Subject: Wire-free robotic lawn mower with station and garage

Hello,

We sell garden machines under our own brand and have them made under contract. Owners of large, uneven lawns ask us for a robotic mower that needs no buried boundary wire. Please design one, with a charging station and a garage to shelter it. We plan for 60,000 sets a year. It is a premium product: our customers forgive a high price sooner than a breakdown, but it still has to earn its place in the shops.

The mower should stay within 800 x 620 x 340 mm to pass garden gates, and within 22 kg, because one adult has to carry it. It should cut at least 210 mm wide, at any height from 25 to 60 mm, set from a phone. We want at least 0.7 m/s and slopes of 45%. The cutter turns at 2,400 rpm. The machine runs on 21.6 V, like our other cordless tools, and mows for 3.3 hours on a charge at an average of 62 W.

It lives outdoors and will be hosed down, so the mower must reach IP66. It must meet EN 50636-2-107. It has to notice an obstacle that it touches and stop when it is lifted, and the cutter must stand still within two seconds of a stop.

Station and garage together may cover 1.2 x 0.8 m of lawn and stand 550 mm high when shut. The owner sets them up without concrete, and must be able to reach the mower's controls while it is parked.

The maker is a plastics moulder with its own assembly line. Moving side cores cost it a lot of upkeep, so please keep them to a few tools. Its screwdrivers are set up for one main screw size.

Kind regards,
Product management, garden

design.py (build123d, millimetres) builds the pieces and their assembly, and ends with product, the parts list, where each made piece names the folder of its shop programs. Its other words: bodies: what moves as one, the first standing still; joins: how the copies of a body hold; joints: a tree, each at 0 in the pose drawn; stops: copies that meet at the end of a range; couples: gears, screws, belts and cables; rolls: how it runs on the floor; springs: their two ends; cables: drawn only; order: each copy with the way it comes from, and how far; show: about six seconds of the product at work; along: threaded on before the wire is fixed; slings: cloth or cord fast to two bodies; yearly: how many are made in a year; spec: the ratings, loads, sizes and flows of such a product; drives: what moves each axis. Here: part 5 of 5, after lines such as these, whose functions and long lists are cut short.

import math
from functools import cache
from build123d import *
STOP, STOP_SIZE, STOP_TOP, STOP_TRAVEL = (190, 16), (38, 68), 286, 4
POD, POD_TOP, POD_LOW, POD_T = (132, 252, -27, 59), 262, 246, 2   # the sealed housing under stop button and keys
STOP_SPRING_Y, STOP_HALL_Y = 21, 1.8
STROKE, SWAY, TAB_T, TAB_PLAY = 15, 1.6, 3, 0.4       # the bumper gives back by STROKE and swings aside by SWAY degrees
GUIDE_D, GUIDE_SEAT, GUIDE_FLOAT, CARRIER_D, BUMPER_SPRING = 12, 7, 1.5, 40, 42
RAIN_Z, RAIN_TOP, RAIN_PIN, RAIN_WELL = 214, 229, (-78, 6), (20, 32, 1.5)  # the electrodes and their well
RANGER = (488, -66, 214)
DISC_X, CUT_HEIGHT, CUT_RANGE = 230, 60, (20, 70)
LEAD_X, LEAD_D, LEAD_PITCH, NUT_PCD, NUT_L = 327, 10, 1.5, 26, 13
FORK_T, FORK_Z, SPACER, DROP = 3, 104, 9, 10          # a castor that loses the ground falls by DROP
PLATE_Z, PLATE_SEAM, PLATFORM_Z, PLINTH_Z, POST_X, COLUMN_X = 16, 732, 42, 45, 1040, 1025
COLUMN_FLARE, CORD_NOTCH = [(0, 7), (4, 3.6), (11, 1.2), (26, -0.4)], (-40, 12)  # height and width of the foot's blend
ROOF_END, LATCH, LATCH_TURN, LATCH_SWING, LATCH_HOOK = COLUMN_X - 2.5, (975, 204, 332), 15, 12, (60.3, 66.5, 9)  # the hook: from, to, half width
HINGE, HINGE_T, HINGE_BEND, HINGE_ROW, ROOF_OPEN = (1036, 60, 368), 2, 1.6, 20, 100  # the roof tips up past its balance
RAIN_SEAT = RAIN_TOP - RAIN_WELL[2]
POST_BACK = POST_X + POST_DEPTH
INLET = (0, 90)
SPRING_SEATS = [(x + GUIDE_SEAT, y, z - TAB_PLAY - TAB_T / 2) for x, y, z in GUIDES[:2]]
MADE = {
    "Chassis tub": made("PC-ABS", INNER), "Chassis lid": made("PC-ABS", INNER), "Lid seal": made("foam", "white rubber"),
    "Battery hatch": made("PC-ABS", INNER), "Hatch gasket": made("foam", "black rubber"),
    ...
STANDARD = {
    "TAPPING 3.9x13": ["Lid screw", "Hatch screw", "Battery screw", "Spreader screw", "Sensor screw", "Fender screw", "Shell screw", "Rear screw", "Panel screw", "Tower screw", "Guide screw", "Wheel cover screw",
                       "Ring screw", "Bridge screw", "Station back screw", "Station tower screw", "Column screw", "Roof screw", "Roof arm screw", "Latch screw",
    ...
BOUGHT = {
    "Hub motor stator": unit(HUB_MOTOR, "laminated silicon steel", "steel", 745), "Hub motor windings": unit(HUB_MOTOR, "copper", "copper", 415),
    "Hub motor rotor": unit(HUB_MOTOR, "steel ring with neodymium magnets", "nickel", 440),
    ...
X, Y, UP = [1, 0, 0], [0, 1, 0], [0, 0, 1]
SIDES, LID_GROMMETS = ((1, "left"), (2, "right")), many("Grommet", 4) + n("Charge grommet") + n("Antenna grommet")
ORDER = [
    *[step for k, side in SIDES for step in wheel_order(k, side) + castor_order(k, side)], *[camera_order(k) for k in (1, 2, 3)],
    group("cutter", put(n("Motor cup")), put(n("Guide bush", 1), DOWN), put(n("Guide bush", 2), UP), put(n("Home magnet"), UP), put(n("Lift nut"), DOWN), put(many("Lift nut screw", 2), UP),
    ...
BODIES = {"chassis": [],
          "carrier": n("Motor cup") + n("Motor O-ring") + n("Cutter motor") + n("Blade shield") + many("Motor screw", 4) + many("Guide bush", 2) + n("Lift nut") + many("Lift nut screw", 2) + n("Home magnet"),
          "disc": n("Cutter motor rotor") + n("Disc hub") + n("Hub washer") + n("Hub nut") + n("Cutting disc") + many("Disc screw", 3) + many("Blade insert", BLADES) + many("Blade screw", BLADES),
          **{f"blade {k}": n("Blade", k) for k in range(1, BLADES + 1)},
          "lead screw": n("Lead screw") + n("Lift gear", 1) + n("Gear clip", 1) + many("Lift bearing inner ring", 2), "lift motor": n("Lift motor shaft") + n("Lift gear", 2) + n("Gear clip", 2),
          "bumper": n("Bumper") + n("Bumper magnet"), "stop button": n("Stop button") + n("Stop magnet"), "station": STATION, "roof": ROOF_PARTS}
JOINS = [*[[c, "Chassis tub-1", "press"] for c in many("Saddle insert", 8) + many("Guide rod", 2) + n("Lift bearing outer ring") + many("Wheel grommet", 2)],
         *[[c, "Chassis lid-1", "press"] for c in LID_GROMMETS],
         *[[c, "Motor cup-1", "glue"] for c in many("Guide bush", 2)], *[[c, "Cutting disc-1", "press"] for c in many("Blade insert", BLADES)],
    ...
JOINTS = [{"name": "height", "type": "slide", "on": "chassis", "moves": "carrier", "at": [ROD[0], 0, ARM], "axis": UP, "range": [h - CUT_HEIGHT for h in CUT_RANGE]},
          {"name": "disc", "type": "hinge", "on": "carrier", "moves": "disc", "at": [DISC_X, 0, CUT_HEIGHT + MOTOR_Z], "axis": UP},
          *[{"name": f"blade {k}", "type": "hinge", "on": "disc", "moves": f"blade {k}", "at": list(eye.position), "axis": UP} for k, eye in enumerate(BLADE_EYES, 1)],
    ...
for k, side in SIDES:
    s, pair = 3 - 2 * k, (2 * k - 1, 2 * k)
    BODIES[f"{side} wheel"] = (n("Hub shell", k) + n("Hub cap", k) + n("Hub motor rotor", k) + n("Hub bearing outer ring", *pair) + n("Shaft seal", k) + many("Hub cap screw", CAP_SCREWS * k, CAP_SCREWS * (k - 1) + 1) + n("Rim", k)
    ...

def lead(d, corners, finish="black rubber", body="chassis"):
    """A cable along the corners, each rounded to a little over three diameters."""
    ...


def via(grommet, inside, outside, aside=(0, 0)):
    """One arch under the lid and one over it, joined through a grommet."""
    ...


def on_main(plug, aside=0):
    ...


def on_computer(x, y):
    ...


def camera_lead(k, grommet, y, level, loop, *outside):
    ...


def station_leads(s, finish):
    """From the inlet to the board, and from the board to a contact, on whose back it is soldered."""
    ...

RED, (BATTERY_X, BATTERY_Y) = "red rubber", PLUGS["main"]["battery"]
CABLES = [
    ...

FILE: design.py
    *[lead(1.2, via("antenna", (on_main("rain", s), 188, (-20, -40 + s), (-40, -40 + s), (-40, 60 + s)), (216, (5, 58 + s, 212.3)), (-1.2, s))[:-2]
           + [(9, 58 + s, 216), (2, 48 + s, 212.3), (-50, s * RAIN_PIN[1], 212.3), (RAIN_PIN[0], s * RAIN_PIN[1], 212.3), (RAIN_PIN[0], s * RAIN_PIN[1], RAIN_SEAT - 10)]) for s in (1, -1)],
    camera_lead(0, "front", 0, 175, [(410, 78), (320, 88), (320, 120), (400, 120), (400, 40)], (440, 0, 222)),
    camera_lead(1, "left", 18, 162, [(400, 80), (250, 96), (250, 128)], (325, 176, 222), (325, 176, 196)),
    camera_lead(2, "right", -9, 162, [(400, -80), (215, -96), (215, -128)], (288, -160, 222), (288, -180, 214)),
    lead(3, via("ranger", (on_computer(25, -20), 175, (410, -80), (320, -88), (320, -120), (400, -120)), (225, (RANGER[0] + 8, RANGER[1] + 6, 225)))[:-1]),
    *station_leads(1, RED), *station_leads(-1, "black rubber"),
    lead(6, [(POST_BACK + 6, *INLET), (POST_BACK + 35, *INLET), (1190, CORD_NOTCH[0], PLINTH_Z + 5), (1305, CORD_NOTCH[0], PLINTH_Z + 5), (1335, CORD_NOTCH[0], 3.2), (1400, CORD_NOTCH[0], 3.2)], body="station")]

product = {
    "name": "Robotic lawn mower with charging station",
    "yearly": 60000,
    "pieces": {**{name: {"folder": name.lower().replace(" ", "_"), **entry} for name, entry in MADE.items()},
               **{name: {"bought": size, **({"finish": "stainless steel"} if size.startswith(("TAPPING", "ISO")) else {})} for size, names in STANDARD.items() for name in names}, **BOUGHT},
    "bodies": BODIES,
    "joins": JOINS,
    "joints": JOINTS,
    "stops": [{"joint": "height", "at": CUT_RANGE[0] - CUT_HEIGHT, "between": ["Motor cup-1", "Chassis tub-1"]}, {"joint": "height", "at": CUT_RANGE[1] - CUT_HEIGHT, "between": ["Motor cup-1", "Lift bridge-1"]},
              {"joint": "bumper.slide", "at": 0, "between": ["Bumper-1", "Bumper guide-1"]}, {"joint": "bumper.slide", "at": STROKE, "between": ["Bumper-1", "Chassis tub-1"]},
              *[{"joint": "bumper.turn", "at": s * SWAY, "between": ["Bumper-1", "Bumper carrier-1"]} for s in (1, -1)],
              *[{"joint": f"{side} swivel.slide", "at": at, "between": [f"{piece}-{k}", f"Swivel bush-{bush}"]} for k, side in SIDES for at, piece, bush in ((0, "Castor stem", 2 * k - 1), (-DROP, "Stem magnet", 2 * k))],
              *[{"joint": "roof", "at": at, "between": ["Hinge stop screw-1", "Hinge bracket-1"]} for at in (0, ROOF_OPEN)],
              *[{"joint": f"{side} latch", "at": at, "between": [f"Roof latch-{k}", "Garage column-1"]} for k, side in SIDES for at in (0, LATCH_SWING)],
              {"joint": "stop button", "at": 0, "between": ["Stop button-1", "Top panel-1"]}, {"joint": "stop button", "at": STOP_TRAVEL, "between": ["Stop button-1", "Key housing-1"]}],
    "couples": [{"follows": "height", "drive": "lead screw", "ratio": -LEAD_PITCH / 360, "between": ["Lift nut-1", "Lead screw-1"]},
                {"follows": "lead screw", "drive": "lift motor", "ratio": -1, "between": ["Lift gear-1", "Lift gear-2"]}],
    "drives": [*[{"joint": f"{side} wheel", "by": [f"Hub motor stator-{k}", f"Hub motor rotor-{k}"], "rated": 6.3, "peak": 12, "speed": 376, "brake": False} for k, side in SIDES],
               {"joint": "disc", "by": ["Cutter motor-1", "Cutter motor rotor-1"], "rated": 0.2, "peak": 0.65, "speed": 14400, "brake": False},
               {"joint": "lift motor", "by": ["Lift motor-1", "Lift motor shaft-1"], "rated": 0.35, "peak": 0.47, "speed": 540, "brake": False}],
    "springs": [*[{"copy": f"Bumper spring-{k}", "from": ["chassis", [x, y, z]], "to": ["bumper", [x + BUMPER_SPRING, y, z]]} for k, (x, y, z) in enumerate(SPRING_SEATS, 1)],
                *[{"copy": f"Stop spring-{k}", "from": ["chassis", [STOP[0], STOP[1] + s * STOP_SPRING_Y, POD_TOP]], "to": ["stop button", [STOP[0], STOP[1] + s * STOP_SPRING_Y, STOP_TOP - 2.4]]} for k, s in ((1, 1), (2, -1))]],
    "slings": [["Bellows-1", "chassis", "carrier"]],
    "rolls": {"along": X, "wheels": [[f"{side} {joint}", f"{tyre}-{k}"] for k, side in SIDES for joint, tyre in (("wheel", "Tread"), ("castor", "Castor wheel"))]},
    "cables": CABLES,
    "order": ORDER,
    "show": [{"move": {"roll": -120, "station": 120}, "seconds": 0.6},
             {"move": {"roll": -700, "station": 700, "left swivel.turn": 180, "right swivel.turn": -180, "left latch": LATCH_SWING, "right latch": LATCH_SWING}, "seconds": 1.3},
             {"move": {"lift motor": -35 * 360 / LEAD_PITCH, "disc": 1440, "roof": ROOF_OPEN}, "seconds": 1.3},
             {"move": {"roll": -250, "station": 250, "disc": 5760, "left swivel.turn": 0, "right swivel.turn": 0}, "seconds": 1.8, "steady": True},
             {"move": {"bumper.slide": STROKE, "stop button": STOP_TRAVEL, "disc": 6480}, "seconds": 0.4},
             {"move": {"bumper.slide": 0, "stop button": 0, "lift motor": 0, "roll": 0, "station": 0, "roof": 0}, "seconds": 1.4},
             {"move": {"left latch": 0, "right latch": 0}, "seconds": 0.3}],
    "spec": {"grams": 19000 + 4700, "volts": 21.6, "watts": 62, "run_hours": 3.3, "ip": 66, "use": "outdoor", "rpm": 2400},
}
